We build 40.5 kV metal-clad switchgear for utilities and large factories, and buy in the breakers at long lead times. We want our own three-pole vacuum circuit breaker on a floor truck, which one operator can roll into the cubicle, connect and withdraw.

1. Ratings to IEC 62271-100: 40.5 kV, 50 Hz, 1250 A; 25 kA breaking and for 4 s, 63 kA peak; 95 kV for a minute, 185 kV impulse.
2. It closes within 100 ms and opens within 80 ms, for 10,000 operations.
3. The control supply is 220 V DC, 6 A. Tripping must work at 70% voltage. With the supply dead, the operator must still be able to close once and trip.
4. It is ready to close again within 15 s.
5. No hand effort exceeds 250 N, as the standard asks.
6. It cannot be connected or withdrawn while closed, nor closed unless fully home. It is earthed before its power contacts meet.
7. The cubicle is fixed. Its flat blades, 10 mm thick, lie level at 862 and 1612 mm above the floor, with poles 460 mm apart. The breaker's contacts end 1310 mm behind its front and take the blades 30 mm deep. Wheel track is 1130 mm. A guide and earth rail, 48 mm wide, runs down the middle, its top 127 mm above the floor. Two fixed pins, low above the floor and 526 mm either side of the middle, are there to pull against. Between the side walls, which carry our insulating barriers, 1400 mm is clear.
8. Indoors, up to 40 °C, in still air without fans.
9. At most 500 kg, for our lift truck.
10. 400 a year, at a factory cost of about €9,000.

Our works has sheet metal, welding, machining, resin casting and a vacuum furnace. Outside firms do castings, forgings, mouldings, extrusions, springs, heat treatment and plating.

The designer's answer:

The cubicle fixes most of the outside, so I start with what has to fit between its points. The blades are 750 mm apart in height, and the contacts must end 1310 mm behind the front. Live metal needs roughly 300 mm of air for 185 kV.

**Where the drive can stand**

The drive could go under the poles. The lower brackets come down to 856 mm, so an earthed drive would have to end below about 556 mm. Above a truck deck at 160 mm that leaves under 400 mm, and the drive I need is 584 mm high. It therefore stands in front, in an earthed cabinet 300 mm deep, where buttons and flags act directly. The poles stand behind it on epoxy posts 330 mm long.

A closed resin column round each interrupter would replace the posts and brackets. But each pole loses about 110 W (1250² A² × 70 µΩ, the resistance still to be measured), and without fans a closed column holds that heat in. I leave the interrupter open between two ribbed aluminium brackets. Copper brackets would weigh over three times as much and cost more, so aluminium serves both the mass limit and the price.

Two struts per pole hold the brackets against the contact force. Even if the posts carried none of it, each would take half of 3080 N on 90 mm² of glass fibre beside its bolt hole, which is 17 MPa. Beyond the hole only 6.5 mm is left, and the same force shears it at about 12 MPa; whether the laminate holds that for years has to be worked out.

**Breaking 25 kA**

Plain butt contacts let the arc shrink to one spot and burn there at this current. I use copper cups with slanted slots, which make a field along the arc and keep it spread over copper-chromium discs 72 mm across. The gap is 22 mm. Two ceramics with a steel chamber between them form the envelope, brazed in our vacuum furnace. A silicone jacket covers the chamber.

Outside, the copper arms are 60 × 10 mm: 1250 A / 600 mm² is 2.1 A/mm². At 63 kA peak an arm feels 690 N sideways. Taken 178 mm from its outer bolt, that bends it to about 21 MPa. Eight sprung fingers per clip take the blade.

**Energy without a supply**

The contact springs sit at the earthed end of the insulating rods. The bell crank under each stem multiplies their 1180 to 1680 N by 1.83, giving 2170 N at touch and 3080 N closed. Three opening springs store 175 J and the contact springs 44 J, so closing has to supply 219 J.

A solenoid doing that in the allowed 100 ms draws 2.2 kW, or 10 A before any loss, and the supply gives 6 A. It would also be useless with the supply dead. So two closing springs store the energy: a mean 2.55 kN × 60 mm × 2 is 306 J, 1.4 times the need.

A 120 W gear motor stretches them through 8.5:1 gears and a pawl. A hand bar has its own pawl, and a one-way bearing holds the shaft between strokes. The cranks stop 4° past dead centre, where only about 16 N m rests on the closing latch. Both pawls let go shortly before that point, so neither can force the latch.

The closing cam lifts a roller knee. A latch carries the far end of the knee; release it and the knee folds at any cam position, so a trip always wins. Cam, latch and pins are case-hardened 16MnCr5.

One main shaft works all three poles. Closed, three contact cranks and three opening levers each load it with 128 N m, 770 N m in all. I put the drive lever between them with three on either side, so the 35 mm shaft carries 385 N m each way, or 46 MPa in plain torsion and about 68 MPa where it is drilled for the levers' pins. The drive lever is welded on, since everything enters there.

On opening, a bought oil buffer takes the blow. It is rated 340 J over 25 mm; I use 20 mm, so 272 J against 219 J. It stands near one end of the main shaft and puts up to 800 N m into it, which is 95 MPa in plain torsion and about 141 MPa at a drilled section. That governs the shaft, so its fatigue strength at the holes and keyways must be worked out before release.

**Getting in and out safely**

A hand lever turns two hooks that pull on the cubicle's pins and draw all six clips on together. A knob locks that lever. Turning the knob lifts a link by 14 mm, which holds the trip latch released and blocks closing; only then does the knob's tongue free the lever. A stud on the main shaft holds the link down unless the shaft is within 6° of open, so a welded contact also blocks withdrawal. A cam keeps the link up until the hooks are home again. A sprung, silvered shoe rides on the centre rail before the clips reach the blades.

**Making 400 a year**

At this number dies for forged levers don't pay. Most levers are laser-cut plates welded to turned hubs, with the eyes reamed afterwards. The brackets are gravity die castings round a sand core, 1,200 of each kind a year, and are milled on their seats and terminal faces. That asks for 2° of draft and stock on the seats. Posts, rods and struts are epoxy gelled under pressure round metal inserts or glass-fibre cores. The frame is welded from sawn sections and folded sheet. The four bearing hangers are tapped after welding, from one bar through all of them, because welding pulls them out of line.

I buy the motor, solenoids, switches, bearings, buffer, terminals and foil links.

Assembly starts with the painted frame, then racking gear, wheels, earth shoe and terminals. The drive is built on a bench between its two plates and goes in from the front. Main shaft, buffer and opening springs follow, then the poles from posts to clips, and last the panels.

**Check against the brief**

1. Ratings: to be tested. Air between phases is 319 mm at the strut screws. Along the posts it is 330 mm to earth. The outer poles' strut screws stand only about 170 mm from the cubicle's side walls and rely on its barriers, so I expect the impulse test to be decided there.
2. Closing and opening times: to be tested. I estimate 31 ms of contact travel on closing, 22 mm at a mean 0.7 m/s. The 10,000 operations: to be tested.
3. Supply: met at rated currents. Both coils at 2.5 A and the motor at 0.7 A make 5.7 A, and they don't normally run together; the motor's starting current is to be tested. Closing and tripping with the supply dead: met, by hand bar and buttons. Tripping at 70% voltage: to be tested; the coil gives 150 N × 0.7² = 74 N and needs about 55 N.
4. Ready again: to be tested. The cam gear first runs half a turn idle to bring its pawl to the tooth, then charges in about 7 s; at 25°/s the whole turn takes over 14 s. The motor gives 190 N m at the cam shaft against a 176 N m peak, which is a thin margin, so charging at low voltage is to be tested.
5. Hand effort: to be tested. With the hand 50 mm from the end of a 700 mm charging bar, 176 N m / 0.69 m is 255 N before friction. A 750 mm bar gives 237 N, also before friction. The loose bar that comes with the breaker is therefore 800 mm long: 176 N m / 0.79 m is 223 N, which leaves 27 N for friction, to be measured. Unloaded, its end comes down to about 50 mm above the floor. At the 16 mm that the socket takes, it would bend another 40 mm under that push and bring the fingers close to the floor, so outside the socket it is 25 mm thick and bends about 7 mm; the room left for the hand is to be checked. Its 16 mm end sees about 400 MPa, so the bar is quenched and tempered 42CrMo4. The racking lever is built for 250 N; its real pull is to be tested.
6. Interlocks: met by geometry while the hooks hold the cubicle's pins. Outside the cubicle, closing is not blocked: the lock senses the lever and the hooks, not the cubicle, so with the lever down the breaker can be closed anywhere. That part is missed, and needs a feeler on the cubicle; what it touches there, and how its stroke reaches the close paddle, have to be worked out. Earthing order: met, as the shoe stands on the rail before the clips touch. At 143 A√s/mm² an earth lead of 120 mm² would carry about 8.6 kA for 4 s, too little for a network with a full 25 kA earth fault. A copper foil link of 40 × 10 mm carries 28.6 kA by the same sum, so it joins the shoe to the frame. One M12 bolt holds it on the shoe, and two hold it under a 12 mm steel pad, which is threaded for them, welded to both guides and the rear cross channel and masked there from the paint. The shoe's spring presses with only about 350 N, while a single contact spot at 63 kA peak repels with over 1 kN, so the shoe needs a stronger spring or several separate contacts, still to be sized. Both joints and the shoe's contact with the rail are then to be tested at 25 kA.
7. Cubicle: met. Heights, pitch, reach and track are as given. The guides stand 50 mm apart round the 48 mm rail, and the shoe hangs at 124 mm and can rise 6 mm. Width over the axle ends is 1248 mm.
8. Heating in still air at 40 °C: to be tested, at an estimated 330 W.
9. Mass: estimated at 400 kg, inside 500 kg; to be confirmed on the scales.
10. Cost: not costed. Laser-cut levers, gravity castings and catalogue drive parts serve it. The open back also saves sheet, but it leaves the breaker unguarded outside its cubicle. A screwed sheet guard must cover shaft, levers and springs from behind. The insulating rods, the racking gear's relay lever and the interlock link move through that open back, and the racking rod stands 16 mm behind it, so how the guard is divided and where it is open, its mass, its cost and the air left to live metal have to be worked out.

The model that follows doesn't have the feeler, the guard or the earth shoe's stronger contact yet. All three hold up its release, as does the open sum for the main shaft's fatigue strength. The loose charging bar isn't modelled either; it is made to the sizes in point 5.

design.py (build123d, millimetres) builds the pieces and their assembly, and ends with product, the parts list, where each made piece names the folder of its shop programs. Its other words: bodies: what moves as one, the first standing still; joins: how the copies of a body hold; joints: a tree, each at 0 in the pose drawn; holds_by: the pair that keeps a setting, or hand, or load; stops: copies that meet at the end of a range; loops: pins that close a linkage; couples: gears, screws, belts and cables; followers: pushed along until they touch; rolls: how it runs on the floor; springs: their two ends; order: each copy with the way it comes from, and how far; show: about six seconds of the product at work; set: formed after fitting; along: threaded on before the wire is fixed; yearly: how many are made in a year; spec: the ratings, loads, sizes and flows of such a product; drives: what moves each axis; tools: tool points with their payload; harnesses: wires and cables with their ends, holds and runs, cut to length; fills: oil, gas, sand, potting or vacuum in a vessel, not drawn. Part 1 of 7:

FILE: design.py
"""40.5 kV, 1250 A, 25 kA withdrawable vacuum circuit breaker on a floor truck.

It stands open, with its closing springs charged and its racking hooks home.
x = 0 is the front of the cabinet. Points of the side elevation are Vector(x, z),
and their angles count from +x toward +z.
"""

import math
from contextlib import contextmanager

from build123d import *


def polar(radius, angle):
    return Vector(radius * math.cos(math.radians(angle)), radius * math.sin(math.radians(angle)))


def heading(vector):
    return math.degrees(math.atan2(vector.Y, vector.X)) % 360


def meet(a, from_a, b, from_b):
    """The point at these distances from a and b, on the left of the way from a to b."""
    span = (b - a).length
    return a + polar(from_a, heading(b - a) + math.degrees(math.acos((from_a**2 + span**2 - from_b**2) / (2 * from_a * span))))


# ---------------------------------------------------------------- sizes

# Faces toward the cubicle
WIDTH, HEIGHT, REACH = 1180, 1582, 1310
POLE_PITCH, TRACK = 460, 1130
LOWER_ARM_Z, ARM_PITCH = 862, 750
POLES = {"A": POLE_PITCH, "B": 0, "C": -POLE_PITCH}

# Fits, on the diameter
RUN, SLIP, PRESS, SEAT, LOOSE = 0.05, 0.03, 0.02, 0.035, 0.2
PLATED = 0.08  # a running fit with room for 8 um of zinc on pin and eye

# Threads: pitch, core hole, and the relief of DIN 76 B (across, wide)
COARSE = {3: 0.5, 4: 0.7, 5: 0.8, 6: 1, 8: 1.25, 10: 1.5, 12: 1.75, 16: 2}
CORE = {3: 2.5, 4: 3.3, 5: 4.2, 6: 5, 8: 6.8, 10: 8.5, 12: 10.2, 16: 14}
RELIEF = {6: (4.4, 2.5), 8: (6, 3.2), 10: (7.7, 3.8), 12: (9.4, 4.3), 16: (13, 5)}
CLINCH_HOLE = 8.7  # self-clinching nut M6
DOWEL_HOLE = {6: 5.98, 8: 7.98}  # dowel-pin reamers, for a press fit

# Base
DECK_Z, BASE_LENGTH = 160, 870
RAIL_OUT, RAIL_W, RAIL_H, RAIL_T = 600, 60, 120, 8
RAIL_HOLES, RAIL_HOLE_Z = {12: (318, 720, 795), 9: (427, 458, 547)}, 60
WHEEL_D, WHEEL_W, WHEEL_X = 125, 32, (55, 820)
WHEEL_BEARING = (20, 42, 12)  # 6004
AXLE_SHOULDER = RAIL_OUT - RAIL_T - TRACK / 2
FRONT_CROSS_X, FRONT_CROSS = 220, (120, 53, 6)
REAR_CROSS_X, REAR_CROSS, REAR_CROSS_LENGTH = 810, (100, 48, 6), 1170
GUIDE_GAP, GUIDE_X, GUIDE_TOP_Z = 50, (280, 860), 136
ANGLE_LEG, ANGLE_T = 50, 5
BRIDGE_X, BRIDGE_SPAN, BRIDGE_H, BRIDGE_T, SHOE_X = 577, 102, 32, 4, 564
SHOE_Z, SHOE_T, SHOE_LIFT = 124, 20, 6
SHOE_ROOM = DECK_Z + BRIDGE_H - BRIDGE_T - SHOE_Z - SHOE_T
EARTH_STUD_D, EARTH_COLLAR_T, EARTH_BUSH_D, EARTH_FLANGE_D, EARTH_FLANGE_T = 12, 2, 16, 28, 3
STRIKER_Y, STRIKER_X, STRIKER_Z, STRIKER_T = -360, (190, 560), 196, 10
STRIKER_BOLTS = (-18, 18)
TIE_STRIP_AT, TIE_STRIP_W, TIE_STRIP_H, TIE_HOLES = (180, 500), 25, 255, range(60, 241, 20)

# Cabinet
DEPTH, WALL_T, WALL_FLANGE, ROOF_LIP = 300, 3, 45, 15
INSIDE = WIDTH / 2 - WALL_T
FOOT_L, FOOT_H, STIFFENER_W, STIFFENER_T = 325, 320, 40, 6
FOOT_WINDOW = (DEPTH + 10, DEPTH + 46, 17, 197)  # in the left foot
BEAM_H, BEAM_W, BEAM_T = 126, 53, 7
MULLION_X, MULLION_Y, TUBE, TUBE_T = 315, 220, 40, 3
UPRIGHT_X, UPRIGHT_Y, UPRIGHT_TOP = 222, 180, 890
SPARE_HOLE_Z, LUG_Z, LUG_W, LUG_H, WALL_LUG_X = 677, 634, 22, 32, 212
HANGER_Y, HANGER_T = (-395, -174, 174, 395), 12
SHELF_T = 16
LEVER_BAR = Vector(26, 1282)

# Front: places are (y, z)
PANEL_T, PANEL_LIP, PANEL_SCREW_Y = 2, 12, 565
PANELS = {"Lower": (DECK_Z, 854), "Middle": (856, 1099), "Upper": (1101, HEIGHT)}
PANEL_SCREW_Z = {"Lower": (213, 777), "Middle": (915, 1030), "Upper": (1165, 1510)}
WINDOWS = {"Lower": [(-340, 448), (340, 448)], "Middle": [], "Upper": [(-335, 1380), (0, 1380), (335, 1380)]}
WINDOW_FRAME, WINDOW_CLEAR, WINDOW_T, PANE_T = (228, 152), (196, 128), 4, 3
WINDOW_SCREWS = [(u, v) for u in (-103, 103) for v in (-65, 65)]
HANDLE_Y, HANDLE_Z, HANDLE_SPAN, HANDLE_OUT, HANDLE_D = 485, 1212, 160, 48, 12
PLUG_AT, PLUG_SIZE, PLUG_BASE, PLUG_RIM = (-512, 684), (60, 135, 45), 14, 3
GLAND_RISE = (PLUG_BASE + PLUG_SIZE[2]) / 2
PLUG_SCREWS = [(u, v) for u in (-20, 20) for v in (-55, 55)]
POSITION_WINDOW, CHARGE_WINDOW, PORT_D, LENS_D, LENS_T = (-68, 587), (68, 714), 30, 34, 1.6
LEVER_GAP_Y, LEVER_GAP_Z, CHARGING_SLOT = (-155, -221), (1129, 1282), (28, 194)
SLOT_GUARD, SLOT_GUARD_Y = (35, 3, 230), -10

# Folded sections: thickness, inside radius, and the corners of the middle line
WALL_FOLDS = (WALL_T, WALL_T, (WALL_T / 2, WALL_FLANGE), (WALL_T / 2, WALL_T / 2), (DEPTH - WALL_T / 2, WALL_T / 2), (DEPTH - WALL_T / 2, WALL_FLANGE))
ROOF_FOLDS = (WALL_T, WALL_T, (WALL_T / 2, -ROOF_LIP), *WALL_FOLDS[3:5], (DEPTH - WALL_T / 2, -ROOF_LIP))
FLARE_FOLDS = (ANGLE_T, 6, (0, 0), (24, 0), Vector(24, 0) + polar(56, 45))
BRIDGE_FOLDS = (BRIDGE_T, BRIDGE_T, *[(hand * BRIDGE_SPAN / 2, up * (BRIDGE_H - BRIDGE_T / 2)) for hand, up in ((-1, 0), (-1, 1), (1, 1), (1, 0))])
PANEL_FOLDS = {name: (PANEL_T, PANEL_T, (PANEL_T / 2, -PANEL_LIP), (PANEL_T / 2, PANEL_T / 2),
                      *([(z1 - z0, PANEL_T / 2)] if name == "Upper" else [(z1 - z0 - PANEL_T / 2, v) for v in (PANEL_T / 2, -PANEL_LIP)])) for name, (z0, z1) in PANELS.items()}

# Post insulators: post insulator 76 at both ends
TILT, POST_LENGTH, POST_CIRCLE = 15, 330, 76
POST_SHEDS, POST_SHED = range(46, 287, 15), (2.4, 2.5, 12)  # tip radius, root radius, draft
POST_CORE, POST_RIM, SMALL_SHED = (55, 0.45), (69, 0.35), 6  # first radius, and its fall from shed to shed
UPPER_FOOT, LOWER_FOOT = Vector(324, 1503), Vector(324, 1107)
UPPER_TIP, LOWER_TIP = UPPER_FOOT + polar(POST_LENGTH, TILT), LOWER_FOOT + polar(POST_LENGTH, -TILT)
MULLION_L = UPPER_FOOT.Y - LOWER_FOOT.Y - BEAM_H / math.cos(math.radians(TILT)) + 2 * (MULLION_X - LOWER_FOOT.X) * math.tan(math.radians(TILT))
POST_BOLTS = [polar(POST_CIRCLE / 2, angle) for angle in range(45, 360, 90)]
INSERT_H, INSERT_FLAT = 29, 42

# Brackets
POLE_X, BRACKET_W, BRACKET_ROOM, BRACKET_FACE_T = 750, 130, 110, 14
UPPER_SEAT_Z, UPPER_TOP_Z, UPPER_FLOOR_T = 1532, 1690, 16
LOWER_SEAT_Z, LOWER_BOTTOM_Z, LOWER_DECK_T = 1068, 856, 10
TERMINAL_X, TERMINAL_WALL_T = 862, 18
FLUTE_X, FLUTE_W, FLUTE_DEPTH, FLUTE_FROM = range(-70, 71, 20), 16, 4, 8  # between the upper bracket's ribs
AIR_SLOT_X, AIR_SLOT_W, AIR_SLOT_Z = FLUTE_X[2:-2], 14, (20, 87)
RIB_W, RIB_H, RIB_FOOT = 7, 2, LOWER_BOTTOM_Z - LOWER_SEAT_Z + 4
LOWER_RIBS = [(-76, -75, -14), (-64, -78, -12), (-53, -78, -12), (37, -168, -108), (56, RIB_FOOT, -4), (72, RIB_FOOT, -4), (88, RIB_FOOT, -28)]  # x, from, to
CHEEK_WINDOW = [(-45, -25, 9), (-45, -79, 9), (-24, -79, 4), (-24, -147, 10), (22, -147, 10), (22, -79, 4), (42, -79, 9), (42, -25, 9)]
STRUT_X, STRUT_Z, STRUT_END, STRUT_OVER = 844, (1056, 1545), 28, 12
STRUT_SHEDS, STRUT_SHED = range(67, 166, 14), (15.5, 28, 2, 2.5, 15)  # radii of core, rim, tip and root; draft
STRUT_CORE = (20, 10)
PLATE_T = 6
PLATE_BOLTS = [(u, v) for u in (-58, 58) for v in (-45, 45)]
BLOCK_Z, BLOCK_SCREWS, BLOCK_PIN_Z = 872, (-32, 37), 876
BLOCK_X, BLOCK_H = (-43, 48), 28
DRAFT, CAST_STOCK, CAST_FILLET, RIB_ROOT, CORE_PRINT = 2, 1.5, 3, 1.5, 25
STRUT_POCKET = (STRUT_X - POLE_X - 16, 8, 30)  # from x, from y, high

# Interrupter: heights count from its middle
BOTTLE_Z, GAP = 1302, 22
CHAMBER_END, SEAL_RING, SEAL_FOOT = 64, (96, 94, 6), (88, 1)  # outside, bore, high; the foot's bore and thickness
CERAMIC_FROM, CERAMIC_LENGTH, CERAMIC_BORE, CERAMIC_D, CERAMIC_RIB_D = CHAMBER_END + SEAL_RING[2], 144, 88, 102, 110
CERAMIC_TO = CERAMIC_FROM + CERAMIC_LENGTH
CERAMIC_RIBS, CERAMIC_RIB = range(88, 209, 10), (CERAMIC_D / 2, CERAMIC_RIB_D / 2, 2.2, 1.5, 35)
JACKET_D, CAP_STRETCH = 156, 1.025
SHIELD_T, END_PLATE_T, END_PLATE_D, GUIDE_SEAT_D, GUIDE_BOSS_D = 1, 3, 100, 42, 52
END_PLATE_AT = CERAMIC_TO + SEAL_RING[2] + SHIELD_T
BOTTLE_END = END_PLATE_AT + END_PLATE_T
CONTACT_D, CONTACT_T, CUP_H, CUP_FLOOR, CUP_SUPPORT = 72, 6, 26, 9, (50, 47)
CUP_BACK = GAP / 2 + CONTACT_T + CUP_H
STEM_D, STEM_END_D, STEM_END_Z, SPIGOT_D, SPIGOT_L = 36, 30, 984, 24, 6
STEM_FLAT, STEM_FLAT_FROM, STEM_HEAD_D, STEM_HEAD_T = 16, 190, 44, 5
STEM_INSERT_D, STEM_INSERT_L, STEM_COLLAR_D, STEM_COLLAR_T, STEM_THREAD_L = 16, 36, 24, 3, 20
STEM_END, CONNECTOR_TOP = BOTTLE_Z - STEM_END_Z, STEM_END_Z - STEM_COLLAR_T + STEM_THREAD_L
CUP_SLOTS, CUP_SLOT_W, CUP_SLOT_LEAN, CUP_SLOT_AT = 6, 2, 20, Vector(15, 0, 7.5)  # the middle of a slot's floor, from the axis and the rim
PAD_H, PAD_D, PAD_RIM_D = 35, 72, 78
PAD_BOLTS = [polar(24, angle) for angle in range(45, 360, 90)]
BELLOWS = (62, 9, 80)  # outside, depth of fold, fitted length

# Spun shells: thickness, inside radius, and the corners (radius, height) of the middle line from the bore outward. The shields' rims are rolled, with the cut edge out of the field
BELLOWS_SEAT = END_PLATE_AT - BELLOWS[2] - SHIELD_T / 2
END_RIM, BELLOWS_RIM = END_PLATE_AT - 33, BELLOWS_SEAT + 30
CHAMBER_HALF = (2, 8, (CERAMIC_BORE / 2, CHAMBER_END - 1), (69, CHAMBER_END - 1), (69, SHIELD_T))
VAPOUR_SHIELD = (SHIELD_T, 2.5, (42.5, 79), (42.5, 85), (36.5, 85), (36.5, 63), (59.5, 42), (59.5, SHIELD_T / 2), (70, SHIELD_T / 2))
END_SHIELD = (SHIELD_T, 2, (32.5, END_RIM + 5), (35.5, END_RIM + 5), (35.5, END_RIM), (40.5, END_RIM), (40.5, END_PLATE_AT - SHIELD_T / 2), (END_PLATE_D / 2, END_PLATE_AT - SHIELD_T / 2))
BELLOWS_SHIELD = (SHIELD_T, 2, (STEM_D / 2, BELLOWS_SEAT), (38, BELLOWS_SEAT), (38, BELLOWS_RIM), (33, BELLOWS_RIM), (33, BELLOWS_RIM - 4))

# Current path outside the interrupter
CLAMP_H, CLAMP_W, CLAMP_BOLTS, LINK_BOLT = 26, 60, (-25, 25), (49, 17)
SLIT_SAW, CLAMP_SLIT = (125, 3), (Vector(-102, 42), Vector(-6, 42))
BAR_W, LINK_W, LINK_T, LINK_LOOP_R = 60, 80, 8, 34
TERMINAL_T, TERMINAL_H, TERMINAL_L, TERMINAL_BOLT_Z = 10, 90, 108, (34, 74)
ARM_T, ARM_X, SLEEVE_X = 10, (895, 1268), (980, 1226)
BAR_HOLES = [(20, 0), (60, 0)]  # bar end 60
CLIP_L, CLIP_H, CLIP_T, CLIP_SLOT = 82, 60, 2, 17
CLIP_SCREW, CLIP_PIN, CLIP_SPRING = -65, (-53, 12), ARM_X[1] - REACH - 3  # from the tip; the spring stands behind the arm's end
CAGE_FOLDS = (CLIP_T, CLIP_T, *[(u, hand * (CLIP_H - CLIP_T) / 2) for u, hand in ((-0.5, 1), (-(BAR_W + CLIP_T) / 2, 1), (-(BAR_W + CLIP_T) / 2, -1), (-0.5, -1))])
FINGERS, FINGER_PITCH, FINGER_SEAT = 4, 15, 15
PACKING_X, PACKING = 999, (34, 1010, 4)

# Pole linkage
BELL = Vector(703, 958)
STEM_PIN, ROD_PIN = Vector(POLE_X, BELL.Y - GAP / 2), Vector(649, 890)
BELL_GAP, BELL_T, EYE_W = 32, 6, 31
BELL_SWING = 2 * (360 - heading(STEM_PIN - BELL))
MAIN, MAIN_D, MAIN_LENGTH = Vector(130, 978), 35, 980
FORK_GAP, FORK_T, HUB_D, HUB_SPIGOT = 30, 8, 56, 46
KEY_H, KEY_RISE, KEY_ROOM, KEY_EDGE = 8, 3, 3.3, 0.5  # DIN 6885-1, shafts of 30 to 44
FLANGE_BOLTS, FLANGE_T, FLANGE_HOLE = (-65, 65), 15, 16
GRUB_Z, GRUB_WAYS = 39, [polar(1, -60), polar(1, 60)]
CRANK_R, CRANK_ANGLE = 80, 90
CRANK_PIN = MAIN + polar(CRANK_R, CRANK_ANGLE)
ROD_LENGTH, ROD_ANGLE = (ROD_PIN - CRANK_PIN).length, heading(ROD_PIN - CRANK_PIN)
ROD_FROM, ROD_TO, ROD_D, ROD_RIVET, RIVET_D = 150, 507, 36, 12, 8  # from the crank pin
ROD_SHEDS, ROD_SHED = range(184, 313, 16), (ROD_D / 2, 37, 2, 3, 10)
SLEEVE_END, SPRING_FROM, SPRING_TO = -28, 38, 122
ROD_INSERT_D, ROD_INSERT_L, ROD_TANG_L, ROD_CORE_D = 25, 44, 4, 12
FERRULE_D, FERRULE_BORE, FERRULE_L = 17.5, 12.5, 42  # before it is crimped

CAM, CAM_SHAFT_D, CAM_END_D, CAM_LOW, CAM_HIGH, CAM_T = Vector(75, 480), 40, 30, 28, 57.1, 16
CAM_RISE, CAM_DWELL = 63, -72
CAM_FLANK = (CAM_LOW, 29.7, 33, 40, 46.5, 50.8, 53.6, 55.6, 56.8, CAM_HIGH)  # evenly spaced radii: the load follows the springs' torque, and the stems close at 0.7 m/s on average
NEAR_Y, FAR_Y, SIDE_T, DRIVE_Y = -130, 30, 6, -50
CAM_BEARING, BACKSTOP, HALF_BEARING, BOSS_LIP = (40, 80, 18), (40, 80, 22), (20, 26, 16), 2  # 6208, CSK40PP, HK2016: bore, outside, wide
CAM_BOSS_D, HALF_BOSS_D, HALF_CLIP_OUT = 92, 34, HALF_BEARING[2] + BOSS_LIP + LOOSE
CAM_KEY_W, RIM_KEY, KEY_ANGLE = 12, (10, 6, BACKSTOP[2]), 180
DRIVE_X, DRIVE_Z, PANEL_REST_X = (14, UPRIGHT_X - ANGLE_T), (278, 862), 1
DRIVE_BOLT_Y, DRIVE_BOLT_Z = 157, (387, 561, 648, 732)
TIE_RODS = [Vector(35, 315), Vector(155, 510), Vector(160, 830)]
AXLE, AXLE_D = Vector(130, 604), 30
ROCKER_R, ROCKER_ANGLE, ROCKER_GAP, ROCKER_T = 60, 18, 40, 10
ROLLER_R, KNEE_LINK, GUIDE_LINK, LINK_PLATE_T = 16, 70, 55, 5  # closed, the knee link points nearly through the cam shaft, which leaves 1.3 kN on the trip half-shaft
JOURNAL_D, NECK_D, GUIDE_LINK_GAP, KNEE_LINK_GAP = 16, 14, 18, 29
LATCH_ARM, LATCH_T, ROLLER_NEEDLES = 44, ROCKER_T, (21, JOURNAL_D, 16)
FRONT_PIN, REAR_PIN = AXLE - polar(ROCKER_R, ROCKER_ANGLE), AXLE + polar(ROCKER_R, ROCKER_ANGLE)
KNEE_REACH, LATCH_RESET = 46, 1  # the cam lifts the knee so far before the latch bears; open, the latch falls back 1.6 mm behind its half-shaft
LATCHED_PIN = meet(AXLE, LATCH_ARM, meet(FRONT_PIN, KNEE_LINK, CAM, KNEE_REACH), GUIDE_LINK)
LATCH_PIN = AXLE + (LATCHED_PIN - AXLE).rotate(Axis.Z, -LATCH_RESET)
KNEE = meet(LATCH_PIN, GUIDE_LINK, FRONT_PIN, KNEE_LINK)
KNEE_CLOSED = meet(CAM, CAM_HIGH + ROLLER_R, LATCHED_PIN, GUIDE_LINK)
KNEE_TRIPPED = meet(FRONT_PIN, KNEE_LINK, CAM, CAM_HIGH + ROLLER_R)
SWING = 180 + ROCKER_ANGLE - heading(meet(KNEE_CLOSED, KNEE_LINK, AXLE, ROCKER_R) - AXLE)
LATCH_SWING = heading(meet(AXLE, LATCH_ARM, KNEE_TRIPPED, GUIDE_LINK) - AXLE) - heading(LATCH_PIN - AXLE)
WIPE = ROD_LENGTH - (BELL + (ROD_PIN - BELL).rotate(Axis.Z, BELL_SWING) - MAIN - polar(CRANK_R, CRANK_ANGLE - SWING)).length
LATCH_STOP_R, LATCH_STOP_ANGLE, LATCH_STOP_D, STOP_BUSH_D, STOP_BUSH_LIP = 62, 106, 14, 20, 3
LATCH_STOP = AXLE + polar(LATCH_STOP_R, LATCH_STOP_ANGLE)
HALF_D, HALF_TILT, HALF_CLEAR, NOTCH_W, NOTCH_R = 20, 15, 0.4, 16, 2
TRIP, CLOSE = AXLE + polar(90, 122), CAM + polar(70, 270)
FINGER_Y, SOCKET_Y, SOCKET_RING_Y, SNAIL_Y, PADDLE_Y, PADDLE_W = -19, 7, 13, 26.5, -117, 24
FINGER_T, SNAIL_T, SPACER_T = 10, 6, 3.6
TRIP_NOTCH, CLOSE_NOTCH = (TRIP, AXLE, DRIVE_Y, NOTCH_W), (CLOSE, CAM, FINGER_Y, NOTCH_W)  # half-shaft, pivot of its latch, y, width
SOCKET_ANGLE, SOCKET_SWING, SOCKET_W, STUD_D = 210, 75, 26, 16
SOCKET_STOPS = [CAM + polar(60, angle) + polar((SOCKET_W + STUD_D) / 2, angle + beside) for angle, beside in ((SOCKET_ANGLE, 90), (SOCKET_ANGLE - SOCKET_SWING, -90))]
SNAIL_LOW, SNAIL_HIGH = 26, 40
SNAIL_FLANK = (SNAIL_LOW, 28.5, 32, 35.5, 38, 39.5, SNAIL_HIGH)
SPRING_CRANK_R, SPRING_CRANK_ANGLE, SPRING_CRANK_Y, SPRING_OUT = 30, 274, (-163, 106), 46  # latched 4 degrees past dead centre, so that the finger lands with only 0.6 J
ANCHOR, ANCHOR_D, ANCHOR_GROOVE, ANCHOR_TRAVEL = Vector(75, 822), 25, 21, (-18, 4)
SPRING_ROLLER_D, SPRING_ROLLER_W, CRANK_GROOVE, CRANK_GROOVE_R = 46, 18, 36, 5.5
JACK_BLOCK, JACK_Z, JACK_FLAT = (30, 26, 20), 770, 1
JACK_Y = (NEAR_Y - SIDE_T - JACK_BLOCK[1] / 2, FAR_Y + SIDE_T + JACK_BLOCK[1] / 2)
CAM_GEAR, IDLER_PINION, IDLER_WHEEL, MOTOR_PINION = (2.5, 48, 20), (2.5, 17, 20), (2, 51, 12), (2, 17, 12)  # module, teeth, face
BACKLASH, IDLER_FLATS, MOTOR_FLATS = 0.15, (28, 24), (14, 11)
MOTOR_PINION_BORE = [size + LOOSE / 2 for size in MOTOR_FLATS]
CAM_GEAR_Y, IDLER_WHEEL_Y, MOTOR_D, MOTOR_L = 77, 57.5, 64, 132
IDLER_Y = (IDLER_WHEEL_Y - IDLER_WHEEL[2] / 2 - 0.5, CAM_GEAR_Y + IDLER_PINION[2] / 2)
IDLER = CAM + polar(CAM_GEAR[0] * (CAM_GEAR[1] + IDLER_PINION[1]) / 2, -25)
MOTOR = IDLER + polar(IDLER_WHEEL[0] * (IDLER_WHEEL[1] + MOTOR_PINION[1]) / 2, -85)
MOTOR_SCREWS = [polar(25, angle) for angle in range(45, 360, 90)]
IDLER_ANGLE, MOTOR_MESH = heading(CAM - IDLER) + 180 / IDLER_PINION[1], heading(MOTOR - IDLER)
MOTOR_ANGLE = MOTOR_MESH + 180 + 180 / MOTOR_PINION[1] - (IDLER_ANGLE - MOTOR_MESH) * IDLER_WHEEL[1] / MOTOR_PINION[1]
CAM_KEYS = {"Cam": (-12, 80), "Disc": (CAM_GEAR_Y + 4, 28), "Shaft": (NEAR_Y - BACKSTOP[2] / 2, BACKSTOP[2])}  # y, length
CARRIER_BUSH, CARRIER_FLOAT = (60, 55, 20), 0.3  # cam gear and hand socket carry a pawl each, and run free on the hubs that they drive
RATCHET_R, RATCHET_ROOT, RATCHET_T, RATCHET_PITCH, RATCHET_TEETH = 34, 29.5, 8, 20, 11
PAWL, PAWL_REACH, PAWL_TAIL, PAWL_TAIL_W, PAWL_LIFT = Vector(45, 0), 36, polar(24, -45), 8, 19  # from the cam shaft; the nose reaches so many degrees ahead
PAWL_SPRING_L, PAWL_SPRING_WAY, PAWL_POCKET_D, PAWL_POST_D = 18, polar(1, heading(PAWL_TAIL) - 90), 5.3, 12
PAWL_SEAT = polar(15, heading(PAWL_TAIL)) + PAWL_SPRING_WAY * 2
PAWL_POST = PAWL + PAWL_SEAT + PAWL_SPRING_WAY * (PAWL_SPRING_L + 2)
GEAR_ANGLE = heading(IDLER - CAM) - 270
PAWLS = {"cam gear": (GEAR_ANGLE, 5.5), "hand socket": (60, 2)}  # where its pivot stands, and how far its nose is behind the last tooth when the springs are latched
LIFT_PIN_D = 10
LIFT_PIN = meet(CAM, 69, CAM + (PAWL + PAWL_TAIL).rotate(Axis.Z, GEAR_ANGLE), (LIFT_PIN_D + PAWL_TAIL_W) / 2 + LOOSE)
GUARD_X, GUARD_Z, GUARD_H, GUARD_T = (125, 202), (348, 532), 64, 2
GUARD_SCREWS = [Vector(x, z) for x in (GUARD_X[0] + 15, GUARD_X[1] - 25) for z in (GUARD_Z[0] - 13, GUARD_Z[1] + 13)]
GUARD_FOLDS = (GUARD_T, GUARD_T, *[(z + hand * foot, -rise - GUARD_T / 2) for z, hand in zip(GUARD_Z, (-1, 1)) for foot, rise in ((22, 0), (0, 0), (0, GUARD_H))[::-hand]])
BUTTONS = {"Trip": (-108, 587, 22), "Close": (-122, 364, 11)}  # y, z, travel
BUTTON_TIPS = {"Trip": 72, "Close": 70}
BUTTON_GUIDE_X, RETURN_X, COIL_ARMS = (36, 64), 44, {"Trip": 54, "Close": 44}
COIL_Y, COIL_L, COIL_STROKE, COIL_FREE = -112, 80, 14, 2.5  # the plunger runs free at first, and strikes its paddle
RELEASES, SEAT_DROP, COIL_RISE, PADDLE_T = {"Trip": TRIP, "Close": CLOSE}, 46, 13.5, 10
COILS = {name: half + Vector(-COIL_ARMS[name], COIL_RISE) for name, half in RELEASES.items()}
PADDLE_HUB_D, PADDLE_PIN, TRIP_ARM, CLOSE_TAIL = 30, 130, 44, 70
LATCH_SWITCH = TRIP + Vector(11, PADDLE_HUB_D / 2 + 21)
BUTTON_GUIDES = [Vector(BUTTON_GUIDE_X[0], z) for z in (CLOSE.Y - SEAT_DROP, BUTTONS["Trip"][1], TRIP.Y - SEAT_DROP)]
GUIDE_SCREWS, COIL_SCREWS = [Vector(6, -13), Vector(22, -13)], [Vector(0, 7), Vector(0, 25)]
SLIDER_T, CHARGE_SLIDER_X, CHARGE_GUIDES, LIMIT_SWITCH_Z = 3, 40, (610, 670), 770
SWITCH_SCREWS, SWITCH_T = [(-10, 0), (10, 0)], 30
INTERLOCK, INTERLOCK_R, INTERLOCK_GUIDES, LOCK_LINK_BOLTS = Vector(180, 290), 30, (440, 800), (880, 915)
INTERLOCK_Y = NEAR_Y + 0.5 + SLIDER_T / 2
AUX, AUX_SCREWS = Vector(130, 770), [Vector(-20, 0), Vector(20, 0)]
RESET_STUD, RESET_Y = Vector(57, 535), -92
RESET_SPAN, RESET_REACH = (RESET_STUD - LATCH_PIN).length, RESET_Y - NEAR_Y
BLOCKER_Y, BLOCKER_T, BLOCKER, BLOCKER_PIN_D = -112, 4, TIE_RODS[1], 10
BLOCKER_OPEN, BLOCKER_CLOSED = (heading(pin - BLOCKER) + math.degrees(math.asin(BLOCKER_PIN_D / 2 / (pin - BLOCKER).length)) for pin in (REAR_PIN, AXLE + polar(ROCKER_R, ROCKER_ANGLE - SWING)))
BLOCKER_POST = BLOCKER + polar(42, 0)
BLOCKER_ANCHOR = BLOCKER_POST + polar(RESET_SPAN, 270)
FLAG_R, FLAG_T, FLAG_ANGLE = 115, 2, heading(Vector(DRIVE_X[0], POSITION_WINDOW[1]) - AXLE)
SLIDER_NOSE = CAM + polar(SNAIL_LOW, 90)
SLIDER_HEAD, SLIDER_Y, SLIDER_LIFT = Vector(CHARGE_SLIDER_X, LIMIT_SWITCH_Z - 31 - SLIDER_T / 2) - SLIDER_NOSE, FAR_Y - 0.5 - SLIDER_T / 2, SNAIL_HIGH - SNAIL_LOW
CHARGE_FLAG, CHARGE_FLAG_Y, CHARGE_FLAG_R, CHARGE_TAB = Vector(60, CHARGE_WINDOW[1]), FAR_Y + SIDE_T + 0.5 + SLIDER_T / 2, 52, 32
FLAG_PIN, FLAG_PIN_D = Vector(CHARGE_SLIDER_X, CHARGE_FLAG.Y - SLIDER_LIFT / 2), 6
FLAG_SWING = 41  # the pin lifts it 39 degrees, and a stop ends its throw
FLAG_STOP = CHARGE_FLAG + Vector(-28, (CHARGE_TAB + 8) / 2).rotate(Axis.Z, -FLAG_SWING)

TERMINAL_RAIL, TERMINAL_RAIL_L, TERMINALS, TERMINAL_W, RELAY_W, END_CLIP_W = Vector(125, 602), 194, 20, 5.2, 18, 9.5
RAIL_SCREWS = [(hand * (TERMINAL_RAIL_L / 2 - 10), 0) for hand in (-1, 1)]
RAIL_ROW = [("Rail end clip", END_CLIP_W), *[("Rail terminal", TERMINAL_W)] * TERMINALS, ("Anti pumping relay", RELAY_W), ("Rail end clip", END_CLIP_W)]
STRIP_T, CABLE_BAR, CABLE_BAR_L, CABLE_BAR_Z = 8, (20, 20, 3), 345, 828
COUNTER, COUNTER_SIZE, COUNTER_SCREWS, COUNTER_BRACKET_L = Vector(108, -412, 400), (55, 50, 30), (-15, 15), 205  # its digits are read through the right lower window
MAIN_GROMMET, COIL_GROMMET = Vector(TERMINAL_RAIL.X, 839), Vector(126, 445)
GROMMETS = {"Large": (30, 24), "Small": (20, 12)}  # hole, bore
CABLE_CLIPS, CABLE_CLIP_D, CABLE_CLIP_T, CABLE_CLIP_LEG = [Vector(152, 750), Vector(152, 620), Vector(132, 490)], 7, 1.2, 11
BAR_TIES, TOP_TIES = (-490, -375, -260), (730, 772)
LACING_W, LACING_T, LACING_FOOT, LACING_Z, LACING_OUT, LACING_OFF = 10, 2, 16, (545, 800), 23, 85  # off the rail, on both sides
LACING_FOLDS = (LACING_T, LACING_T, *[(rise + LACING_T / 2, z + hand * foot) for z, hand in zip(LACING_Z, (-1, 1)) for foot, rise in ((LACING_FOOT, 0), (0, 0), (0, LACING_OUT))[::-hand]])
RAIL_TERMINAL_H, ENTRY_Z, PER_TIE = 47.7, 22.8, 5
STUD_FLANGE, RING_T = 2, 1
WALL_STUDS = {name: Vector(80, -INSIDE, z) for name, z in {"Lower": 810, "Middle": 1050, "Upper": 1215, "Socket": 480}.items()}
PANEL_STUDS = {name: Vector(0, -500, WALL_STUDS[name].Z) for name in PANELS}
DECK_STUD, DRIVE_STUD = Vector(180, -240, DECK_Z), Vector(110, NEAR_Y - SIDE_T, 300)
EARTH_BOLT, EARTH_LINK, EARTH_LINK_BOLTS = Vector(27, 0), (40, 10), (690, 730)  # on the shoe; wide and thick; on the pad
EARTH_PAD, EARTH_PAD_X = (95, 120, 12), REAR_CROSS_X - REAR_CROSS[0] / 2  # long, wide, thick; its rear edge

# Opening springs and buffer
OPENING_Y = (225, -246, -314)
SPRING_FORK, SPRING_GROOVE = 42, 14  # the coil swings in between the plates as the breaker closes
OPENING_R, OPENING_ANGLE, OPENING_SPAN, ANCHOR_BAR_AT, ANCHOR_BAR = 90, 105, 341, 482, 50
ANCHOR_SLEEVE = (20, 13)
CLEVIS_L, CLEVIS_W, CLEVIS_GAP = 62, 28, 12
OPENING_PIN = MAIN + polar(OPENING_R, ROCKER_ANGLE)
BUFFER_Y, BUFFER_TRAVEL, BUFFER_FORK, BUFFER_ROLLER_D, COLLAR_D, BUFFER_NUT_T = 300, 20, 64, 32, 60, 9.5
BUFFER_KEY = (10, KEY_H, BUFFER_FORK + 2 * FORK_T)
BUFFER_D, BUFFER_PITCH, BUFFER_L, BUFFER_STROKE, BUFFER_ROD, BUFFER_CAP, BUFFER_CH = 45, 1.5, 95, 25, 12.7, 34, 16
BUFFER_PIN, DRIVE_PIN = MAIN - polar(CRANK_R, ROCKER_ANGLE), MAIN + polar(ROCKER_R, ROCKER_ANGLE)
COLLAR_TOP = BUFFER_STROKE + 3 + BUFFER_CH - BUFFER_TRAVEL
COLLAR_THREAD = BUFFER_PIN.Y - BUFFER_ROLLER_D / 2 - COLLAR_TOP - UPRIGHT_TOP
PULL_SPAN, PULL_EYE_L, PULL_THREAD = (DRIVE_PIN - REAR_PIN).length, 50, (26, 70)  # from either pin
MAIN_LEVERS = {**{y: ("Lever hub", "Crank plate", FORK_GAP, CRANK_ANGLE) for y in POLES.values()},
               **{y: ("Spring lever hub", "Spring lever plate", SPRING_FORK, ROCKER_ANGLE) for y in OPENING_Y}}  # pinned, 130 N m each

# Racking gear
HOOK, HOOK_SHAFT_D, HOOK_Y, HOOK_BLOCK_Y, HOOK_BLOCK_BOLTS = Vector(435, 178), 32, 526, 562, (-38, 38)
HOOK_JOURNAL_D, HOOK_PLAY = 25, 0.4
ADJUSTER, ADJUSTER_T = Vector(HOOK.X - 68, DECK_Z + 24), 10
RACK_Y, RACK_ROD_D, RACK_ROD_T, RACK_FORK_W, RACK_FORK_T = -195, 22, 2.5, 21, 5
HOOK_PIN = HOOK + polar(90, 128)
RACK, RACK_SWING, RACK_HUB_Y, RACK_CHEEK_Y, RACK_LEVER_ANGLE = Vector(-22, 1195), 150, -180, -164, 267
RACK_PIN, RACK_HUB_R, RACK_HUB_T, RACK_LEVER_D, RACK_LEVER_L = RACK + polar(48, 116), 30, 19, 16, 255
RACK_LEVER_SEAT, RACK_LEVER_PIN = 13.5, 19  # from the hub's axis: the floor of the lever's socket, and its cross pin
RACK_STOP, CHEEK_R = polar(20, 200), 34
FORK_TOP, ROD_TOP, EYE_LENGTH, TUBE_FROM = Vector(371, 366), Vector(324, 1005), 35, 55
FORK_ANGLE, RACK_ROD_L = heading(ROD_TOP - FORK_TOP), (ROD_TOP - FORK_TOP).length - TUBE_FROM - EYE_LENGTH
RELAY, RELAY_SPIGOT = Vector(205, 935), 24
RELAY_PIN = RELAY + polar(100, 55)
LINK_FROM, LINK_TO, LINK_Y = Vector(369, 312), Vector(185, 200), -124
LOCK_Y, LOCK_SWING, LOCK_LEVER_ANGLE, LOCK_LEVER_OUT, KNOB_R, KNOB_H = -114, 50, 125, 42, 22, 56
LOCK_LEVER_D, LOCK_LEVER_L = 8, 100
LOCK_LEVER_SEAT, LOCK_LEVER_END = 6, -6  # from the knob's axis: the floor of the lever's socket, and the end of its thread
LOCK_STOP, LOCK_PIN_D, LOCK_NECK, LOCK_GUIDE = polar(17, -LOCK_SWING / 2), 6, 6.5, (27, 37)
INTERLOCK_LIFT = -2 * LOCK_STOP.Y
LOCK_ARM_R, LOCK_ARM_ANGLE, LOCK_ARM_Y, LOCK_STUD_D, LOCK_STUD_L = 105, 114, -95, 12, 46  # on the main shaft
GATE_SILL, GATE_W, NOSE_HOOK = (Vector(-27, 93), Vector(32, 96)), 20, 9  # the lock link's gate, from the main shaft, and the hook on its nose
TONGUE_ANGLE, TONGUE_FROM, LOCK_DISC, LOCK_NOTCH, RACK_CROSS_PIN = 22, 10, (56, 33, 41), (8.4, 9.5, 11), 345

# Coil springs: outside, wire, fitted length, free length, active coils
CONTACT_SPRING = (50, 7, SPRING_TO - SPRING_FROM, 108, 6.25)  # 1180 and 1680 N, which the bell crank's 1.83 makes 2170 N on the contacts at touch and 3080 closed
CLOSING_SPRING = (72, 12, round((ANCHOR - CAM - polar(SPRING_CRANK_R, SPRING_CRANK_ANGLE)).length + (ANCHOR_GROOVE + CRANK_GROOVE) / 2 + 12, 1), 338, 17)  # the pair gives 306 J
OPENING_SPRING = (38, 7, OPENING_SPAN + 19, 337, 38)  # the three part the contacts at 1.5 m/s
RESET_SPRING = (14, 1.4, round(RESET_SPAN + 7.4, 1), 67, 28)
RETURN_SPRING = (10, 1, 31, 43, 9)
PAWL_SPRING = (5, 0.6, PAWL_SPRING_L, 22, 10)
FINGER_SPRING = (10, 1.6, CLIP_H / 2 - CLIP_T - FINGER_SEAT, 15.5, 3.5)  # 42 N on the blade
SHOE_SPRING = (24, 3.5, SHOE_ROOM - EARTH_FLANGE_T, 50, 6)

X, Y, Z = Vector(1, 0, 0), Vector(0, 1, 0), Vector(0, 0, 1)
ORIGIN = Vector(0, 0)
STANDING = (Align.CENTER, Align.CENTER, Align.MIN)
CUT = Mode.SUBTRACT


# ---------------------------------------------------------------- sketches and features


def outline(*corners):
    """A polygon. A corner is a point, (u, v), or, if it is rounded, (point, radius) or (u, v, radius)."""
    corners = [(c, 0) if isinstance(c, Vector) else c if isinstance(c[0], Vector) else (Vector(*c[:2]), sum(c[2:])) for c in corners]
    turns = []
    for k, (point, radius) in enumerate(corners):
        back, ahead = ((corners[n % len(corners)][0] - point).normalized() for n in (k - 1, k + 1))
        half = math.radians(back.get_angle(ahead)) / 2
        leg, crown = radius / math.tan(half), radius / math.sin(half) - radius
        turns.append([point + back * leg, point + (back + ahead).normalized() * crown, point + ahead * leg] if radius else [point])
    return closed(turns)


def closed(turns):
    """The face inside a chain of corners and three-point arcs that straight lines join."""
    arcs = [Edge.make_three_point_arc(*turn) for turn in turns if len(turn) == 3]
    lines = [Edge.make_line(a[-1], b[0]) for a, b in zip(turns, turns[1:] + turns[:1]) if (a[-1] - b[0]).length > 1e-6]
    with BuildSketch() as sketch:
        make_face(arcs + lines)
    return sketch.sketch


def hull(*eyes):
    """The outline of a lever round its eyes, (centre, radius) each, in anticlockwise order."""
    normals = [heading(b - a) - math.degrees(math.acos((ra - rb) / (b - a).length)) for (a, ra), (b, rb) in zip(eyes, eyes[1:] + eyes[:1])]
    return closed([[centre + polar(radius, normals[k - 1] + (normals[k] - normals[k - 1]) % 360 * share) for share in (0, 0.5, 1)] for k, (centre, radius) in enumerate(eyes)])


def blended(radius, *shapes):
    """The shapes as one outline, with its inside corners rounded."""
    with BuildSketch() as sketch:
        add(shapes)
        face = sketch.face()
        fillet([v for v in sketch.vertices() if sum(face.is_inside(Vector(v) + polar(0.2, angle)) for angle in range(3, 360, 10)) > 19], radius)
    return sketch.sketch


def folded(thickness, radius, *path):
    """The section of a sheet whose middle follows the path, with that inside radius at the bends."""
    path = [Vector(*point) for point in path]
    ways = [heading(b - a) for a, b in zip(path, path[1:])]
    left, right = [], []
    for point, before, after in zip(path, ways[:1] + ways, ways + ways[-1:]):
        bend = (after - before + 180) % 360 - 180
        across = polar(thickness / 2 / math.cos(math.radians(bend / 2)), before + bend / 2 + 90)
        left.append((point + across, bend and radius + thickness * (bend < 0)))
        right.append((point - across, bend and radius + thickness * (bend > 0)))
    return outline(*right, *left[::-1])


def channel(height, width, wall):
    """A channel with its back on the v axis and its flanges toward -u."""
    h = height / 2  # flanges without taper
    return outline((0, -h), (0, h), (-width, h), (-width, h - wall), (-wall, h - wall), (-wall, wall - h), (-width, wall - h), (-width, -h))


def angle_section(width, height, wall):
    return outline((0, 0), (width, 0), (width, wall), (wall, wall), (wall, height), (0, height))


def box_section(size, wall):
    with BuildSketch() as sketch:
        RectangleRounded(size, size, 2 * wall)
        RectangleRounded(size - 2 * wall, size - 2 * wall, wall, mode=CUT)
    return sketch.sketch


def rounded(u0, u1, v0, v1, radius):
    return outline((u0, v0, radius), (u1, v0, radius), (u1, v1, radius), (u0, v1, radius))


def disc(d):
    with BuildSketch() as sketch:
        Circle(d / 2)
    return sketch.sketch


def slot(a, b, width):
    return hull((Vector(a), width / 2), (Vector(b), width / 2))


def arc(radius, start, end):
    return [polar(radius, angle) for angle in (start, (start + end) / 2, end)]


def arc_slot(radius, start, end, width):
    return closed([arc(radius + width / 2, start, end), [polar(radius, end) + p for p in arc(width / 2, end, end + 180)],
                   arc(radius - width / 2, end, start), [polar(radius, start) + p for p in arc(width / 2, start + 180, start + 360)]])


def shed(at, core, rim, tip, root, draft):
    """Corners of a shed on a turned profile, rounded at its tip and its roots."""
    apex = rim - tip + tip / math.sin(math.radians(draft))
    half = (apex - core) * math.tan(math.radians(draft))
    return [(core, at - half, root), (apex, at, tip), (core, at + half, root)]


def sheds(row, *form):
    return [corner for at in row for corner in shed(at, *form)]


def gear(module, teeth):
    """Involute teeth of 20 degrees, one of them on the u axis."""
    pitch = module * teeth / 2
    base, root, tip = pitch * math.cos(math.radians(20)), pitch - 1.25 * module, pitch + module

    def half_tooth(radius):
        roll = [math.tan(a) - a for a in (math.radians(20), math.acos(min(base / radius, 1)))]
        return math.degrees((math.pi * module / 2 - BACKLASH) / (2 * pitch) + roll[0] - roll[1])

    radii = [max(base, root) + (tip - max(base, root)) * k / 4 for k in range(5)]
    edges = []
    for at in [k * 360 / teeth for k in range(teeth)]:
        for hand in (-1, 1):
            edges.append(Edge.make_spline([polar(r, at + hand * half_tooth(r)) for r in radii]))
            if root < base:
                edges.append(Edge.make_line(*(polar(r, at + hand * half_tooth(r)) for r in (root, base))))
        edges.append(Edge.make_three_point_arc(*arc(tip, at - half_tooth(tip), at + half_tooth(tip))))
        edges.append(Edge.make_three_point_arc(*arc(root, at + half_tooth(root), at + 360 / teeth - half_tooth(root))))
    with BuildSketch() as sketch:
        make_face(edges)
    return sketch.sketch


def plate(sketch, thickness, mode=Mode.ADD):
    """Extrudes the sketch evenly to both sides."""
    extrude(sketch, amount=thickness / 2, both=True, mode=mode)


def layer(sketch, z0, z1, mode=Mode.ADD):
    extrude(Pos(0, 0, z0) * sketch, amount=z1 - z0, dir=Z, mode=mode)


def turn(*profile, mode=Mode.ADD):
    """Revolves corners (radius, z) about z."""
    revolve(Plane.XZ * outline(*profile), Axis.Z, mode=mode)


def shaft(start, *steps, lead=0.5):
    """A stepped shaft along z; a step is (diameter, where it ends). lead is the chamfer of both ends, or one for each."""
    corners = []
    for (d, end), begin in zip(steps, [start] + [s[1] for s in steps]):
        corners += [(d / 2, begin), (d / 2, end)]
    (r0, z0), (r1, z1), (first, last) = corners[0], corners[-1], lead if isinstance(lead, tuple) else (lead, lead)
    turn((0, z0), (r0 - first, z0), (r0, z0 + first), *corners[1:-1], (r1, z1 - last), (r1 - last, z1), (0, z1))


def thread_to(d, shoulder):
    """Steps of a shaft: a thread and its relief, up to a shoulder."""
    return (d, shoulder - RELIEF[d][1]), (RELIEF[d][0], shoulder)


def thread_from(d, shoulder, end):
    return (RELIEF[d][0], shoulder + RELIEF[d][1]), (d, end)


def bore(d, z0, z1, lead=0.5):
    """Through a hub along z, with a lead-in at both mouths."""
    turn((0, z0), (d / 2 + lead, z0), (d / 2, z0 + lead), (d / 2, z1 - lead), (d / 2 + lead, z1), (0, z1), mode=CUT)


def ring(outside, bore, z0, z1, mode=Mode.ADD):
    turn((bore / 2, z0), (outside / 2, z0), (outside / 2, z1), (bore / 2, z1), mode=mode)


def block(x0, x1, y0, y1, z0, z1, mode=Mode.ADD):
    with Locations(((x0 + x1) / 2, (y0 + y1) / 2, (z0 + z1) / 2)):
        Box(abs(x1 - x0), abs(y1 - y0), abs(z1 - z0), mode=mode)


def aim(point, way):
    return Location(Plane(Vector(point), z_dir=way))


def drill(d, *points, along=Z, depth=None):
    """Holes through all, or from the points to a depth."""
    with Locations(*[aim(point, along) for point in points]):
        Cylinder(d / 2, depth or 4000, align=STANDING if depth else Align.CENTER, mode=CUT)


def tap(d, *points, along=Z, depth):
    """Blind threads; the core hole goes on for two and a half pitches and ends in the drill's point."""
    r, end = CORE[d] / 2, depth + 2.5 * COARSE[d]
    with BuildPart(mode=Mode.PRIVATE) as hole:
        turn((0, 0), (d / 2, 0), (d / 2, depth), (r, depth), (r, end), (0, end + 0.6 * r))
    add([aim(point, along) * hole.part for point in points], mode=CUT)


def ream(d, *points, along=Z, depth):
    """Blind seats; the drill goes 1 deeper than the reamer."""
    r = d / 2 - 0.1
    with BuildPart(mode=Mode.PRIVATE) as hole:
        turn((0, 0), (d / 2, 0), (d / 2, depth), (r, depth), (r, depth + 1), (0, depth + 1 + 0.6 * r))
    add([aim(point, along) * hole.part for point in points], mode=CUT)


def boss(d, length, point, along=Z):
    with Locations(aim(point, along)):
        Cylinder(d / 2, length, align=STANDING)


def rooted_boss(d, foot, end):
    """A boss along z, with a radius at its foot."""
    back = foot - math.copysign(1, end - foot)
    turn((0, back), (d / 2 + 1, back), (d / 2 + 1, foot), (d / 2, foot, 1), (d / 2, end), (0, end))


def tube(outside, bore, length):
    with BuildPart() as part:
        ring(outside, bore, 0, length)
    return part.part


def coil(outside, wire, fitted, *_):
    return tube(outside, outside - 2 * wire, fitted)


def other_hand(piece, about=Plane.XZ):
    with BuildPart() as part:
        mirror(piece, about=about)
    return part.part


# ---------------------------------------------------------------- standard parts

HEX = {4: (7, 2.8, 3.2), 6: (10, 4, 5.2), 8: (13, 5.3, 6.8), 10: (16, 6.4, 8.4), 12: (18, 7.5, 10.8), 16: (24, 10, 14.8)}  # across flats, head, nut
WASHER = {8: (8.4, 16, 1.6), 10: (10.5, 20, 2), 12: (13, 24, 2.5), 16: (17, 30, 3)}  # bore, outside, thickness
SPRING_WASHER = {8: (8.1, 14.8, 2), 10: (10.2, 18.1, 2.2), 12: (12.2, 21.1, 2.5)}
CONICAL_WASHER = {8: (8.4, 18, 2), 10: (10.5, 23, 2.5), 12: (13, 29, 3)}
KEEPER = (28, 9, 3)  # DIN 440, M8
PAN = {4: (8, 3.1), 5: (9.5, 3.7), 6: (12, 4.6)}  # head across, high
CLIP = {8: (6, 12, 0.7), 10: (8, 16, 1), 12: (9, 24, 1), 14: (10, 20, 1.2), 16: (12, 23, 1.3)}  # by pin: groove, outside, thickness
CIRCLIP_GROOVE = (19, 1.3)  # DIN 471, shaft of 20

def hexagon(flats, height):
    corner = flats / math.sqrt(3)
    edge = (corner - flats / 2) * 0.8
    turn((0, 0), (flats / 2 - 0.05, 0), (corner + 0.05, edge), (corner + 0.05, height - edge), (flats / 2 - 0.05, height), (0, height))
    layer(outline(*[polar(corner, angle) for angle in range(0, 360, 60)]), 0, height, Mode.INTERSECT)


def shank(d, length):
    turn((0, 0), (0, -length), (d / 2 - 0.5, -length), (d / 2, 0.5 - length), (d / 2, 0))


def hex_socket(flats, top, depth):
    layer(outline(*[polar(flats / math.sqrt(3), angle) for angle in range(0, 360, 60)]), top - depth, top, CUT)


def make_bolt(d, length):
    with BuildPart() as part:
        hexagon(*HEX[d][:2])
        shank(d, length)
    return part.part


def make_pan_screw(d, length):
    across, high = PAN[d]
    with BuildPart() as part:
        turn((0, 0), (across / 2, 0), (across / 2, high, high / 2), (0, high))
        shank(d, length)
        block(-0.45 * d, 0.45 * d, -0.1 * d, 0.1 * d, high / 2, high, CUT)
        block(-0.1 * d, 0.1 * d, -0.45 * d, 0.45 * d, high / 2, high, CUT)
    return part.part


def make_button_screw(d, length):
    with BuildPart() as part:
        turn((0, 0), (0.875 * d, 0), (0.875 * d, 0.55 * d, 0.47 * d), (0, 0.55 * d))
        shank(d, length)
        hex_socket(0.6 * d, 0.55 * d, 0.3 * d)
    return part.part


def make_sunk_screw(d, length):
    with BuildPart() as part:
        turn((0, 0), (0, -length), (d / 2 - 0.8, -length), (d / 2, 0.8 - length), (d / 2, -0.62 * d), (1.12 * d, 0))
        hex_socket(0.625 * d, 0, 0.4 * d)
    return part.part


def make_set_screw(d, length):
    with BuildPart() as part:
        shank(d, length)
        hex_socket(d / 2, 0, 0.4 * d)
    return part.part


def make_threaded_rod(d, length):
    with BuildPart() as part:
        shaft(-length, (d, 0))
    return part.part


def make_nut(d):
    with BuildPart() as part:
        hexagon(HEX[d][0], HEX[d][2])
        drill(d, ORIGIN)
    return part.part


def make_thin_nut(d):
    with BuildPart() as part:
        hexagon(HEX[d][0], d / 2)
        drill(d, ORIGIN)
    return part.part


def make_washer(d):
    return tube(WASHER[d][1], WASHER[d][0], WASHER[d][2])


def make_spring_washer(d):
    """DIN 127 B, pressed flat."""
    hole, outside, thickness = SPRING_WASHER[d]
    with BuildPart() as part:
        ring(outside, hole, 0, thickness)
        block(0, outside, -0.4, 0.4, 0, thickness, CUT)
    return part.part


def make_conical_washer(d):
    """DIN 6796, pressed flat."""
    hole, outside, thickness = CONICAL_WASHER[d]
    return tube(outside, hole, thickness)


def make_wave_washer():
    return tube(24, 13, 0.5)


def make_dowel(d, length):
    with BuildPart() as part:
        shaft(0, (d, length), lead=d / 10)
    return part.part


def make_spring_pin(d, length):
    """ISO 8752, as it sits in its hole."""
    r, wall = d / 2, d / 5
    with BuildPart() as part:
        turn((r - wall, 0), (r - wall / 2, 0), (r, wall), (r, length - wall), (r - wall / 2, length), (r - wall, length))
        block(0, d, -0.06 * d, 0.06 * d, 0, length, CUT)
    return part.part


def make_key(width, height, length):
    """DIN 6885 B. Its height lies along x."""
    with BuildPart() as part:
        block(0, height, -width / 2, width / 2, -length / 2, length / 2)
        chamfer(part.edges().filter_by(Axis.Z), KEY_EDGE)
    return part.part


def key_seat(d, width, length, z, angle, hardened=True):
    """Milled into a shaft along z; in a hardened shaft its floor has round corners."""
    with BuildPart(mode=Mode.PRIVATE) as seat:
        layer(slot(X * -length / 2, X * length / 2, width), 0, KEY_H)
        if hardened:
            fillet(seat.edges().group_by(Axis.Z)[0], KEY_EDGE)
    add(Plane(polar(d / 2 + KEY_RISE - KEY_H, angle) + Z * z, x_dir=Z, z_dir=polar(1, angle)) * seat.part, mode=CUT)


def keyway_section(d, width, angle):
    return Rot(0, 0, angle) * rounded(0, d / 2 + KEY_ROOM, -width / 2, width / 2, KEY_EDGE)


def keyway(d=CAM_SHAFT_D, width=CAM_KEY_W, angle=KEY_ANGLE):
    """Broached through a hub of that bore."""
    plate(keyway_section(d, width, angle), 200, CUT)


def make_weld_stud(d):
    with BuildPart() as part:
        shaft(0, (2 * d, STUD_FLANGE), (d, d + 10))
    return part.part


def make_clinch_nut():
    with BuildPart() as part:
        ring(CLINCH_HOLE, 6, -0.9, 0)
        ring(11, 6, 0, 4)
    return part.part


def make_rivet():
    head = [(0, 4.8), (5.2, 4.8, 6), (7, 0), (RIVET_D / 2, 0)]
    with BuildPart() as part:
        turn(*head, *[(r, -EYE_W - z, *corner) for r, z, *corner in head[::-1]])
    return part.part


def make_clip(d):
    """An E-clip; pins of 12 take the square slide-on retainer."""
    groove, outside, thickness = CLIP[d]
    with BuildPart() as part:
        if d == 12:
            layer(outline((-14, -12), (14, -12), (14, 12), (-14, 12), (-10, 0)), 0, thickness)
            drill(groove, ORIGIN)
        else:
            ring(outside, groove, 0, thickness)
        block(0, 10 if d == 12 else outside, -0.42 * groove, 0.42 * groove, 0, thickness, CUT)
    return part.part


def make_circlip():
    """DIN 471, 20 x 1.2."""
    with BuildPart() as part:
        ring(24, CIRCLIP_GROOVE[0], 0, 1.2)
        layer(rounded(7, 13.5, -5.8, 5.8, 1.5), 0, 1.2)
        drill(CIRCLIP_GROOVE[0], ORIGIN)
        block(0, 14, -1.8, 1.8, 0, 1.2, CUT)
        drill(2, (11, -3.8), (11, 3.8))
    return part.part


def make_shoulder_screw():
    with BuildPart() as part:
        shaft(-SIDE_T, (6, 0), (8 - RUN, SLIDER_T + 1), (13, SLIDER_T + 6.5))
        hex_socket(4, SLIDER_T + 6.5, 3)
    return part.part


def clip_groove(d, grip, play=RUN):
    """Steps of a pin: its shank through the grip, and the groove for its clip."""
    groove, _, clip = CLIP[d]
    return (d - play, grip + 0.2), (groove, grip + 0.25 + clip)


def nutted_foot(wall=SIDE_T):
    """Start and first steps of a stud that a nut holds in a plate."""
    return -wall - 15, *thread_to(10, 1.5 - wall), (12 - SLIP, 0)
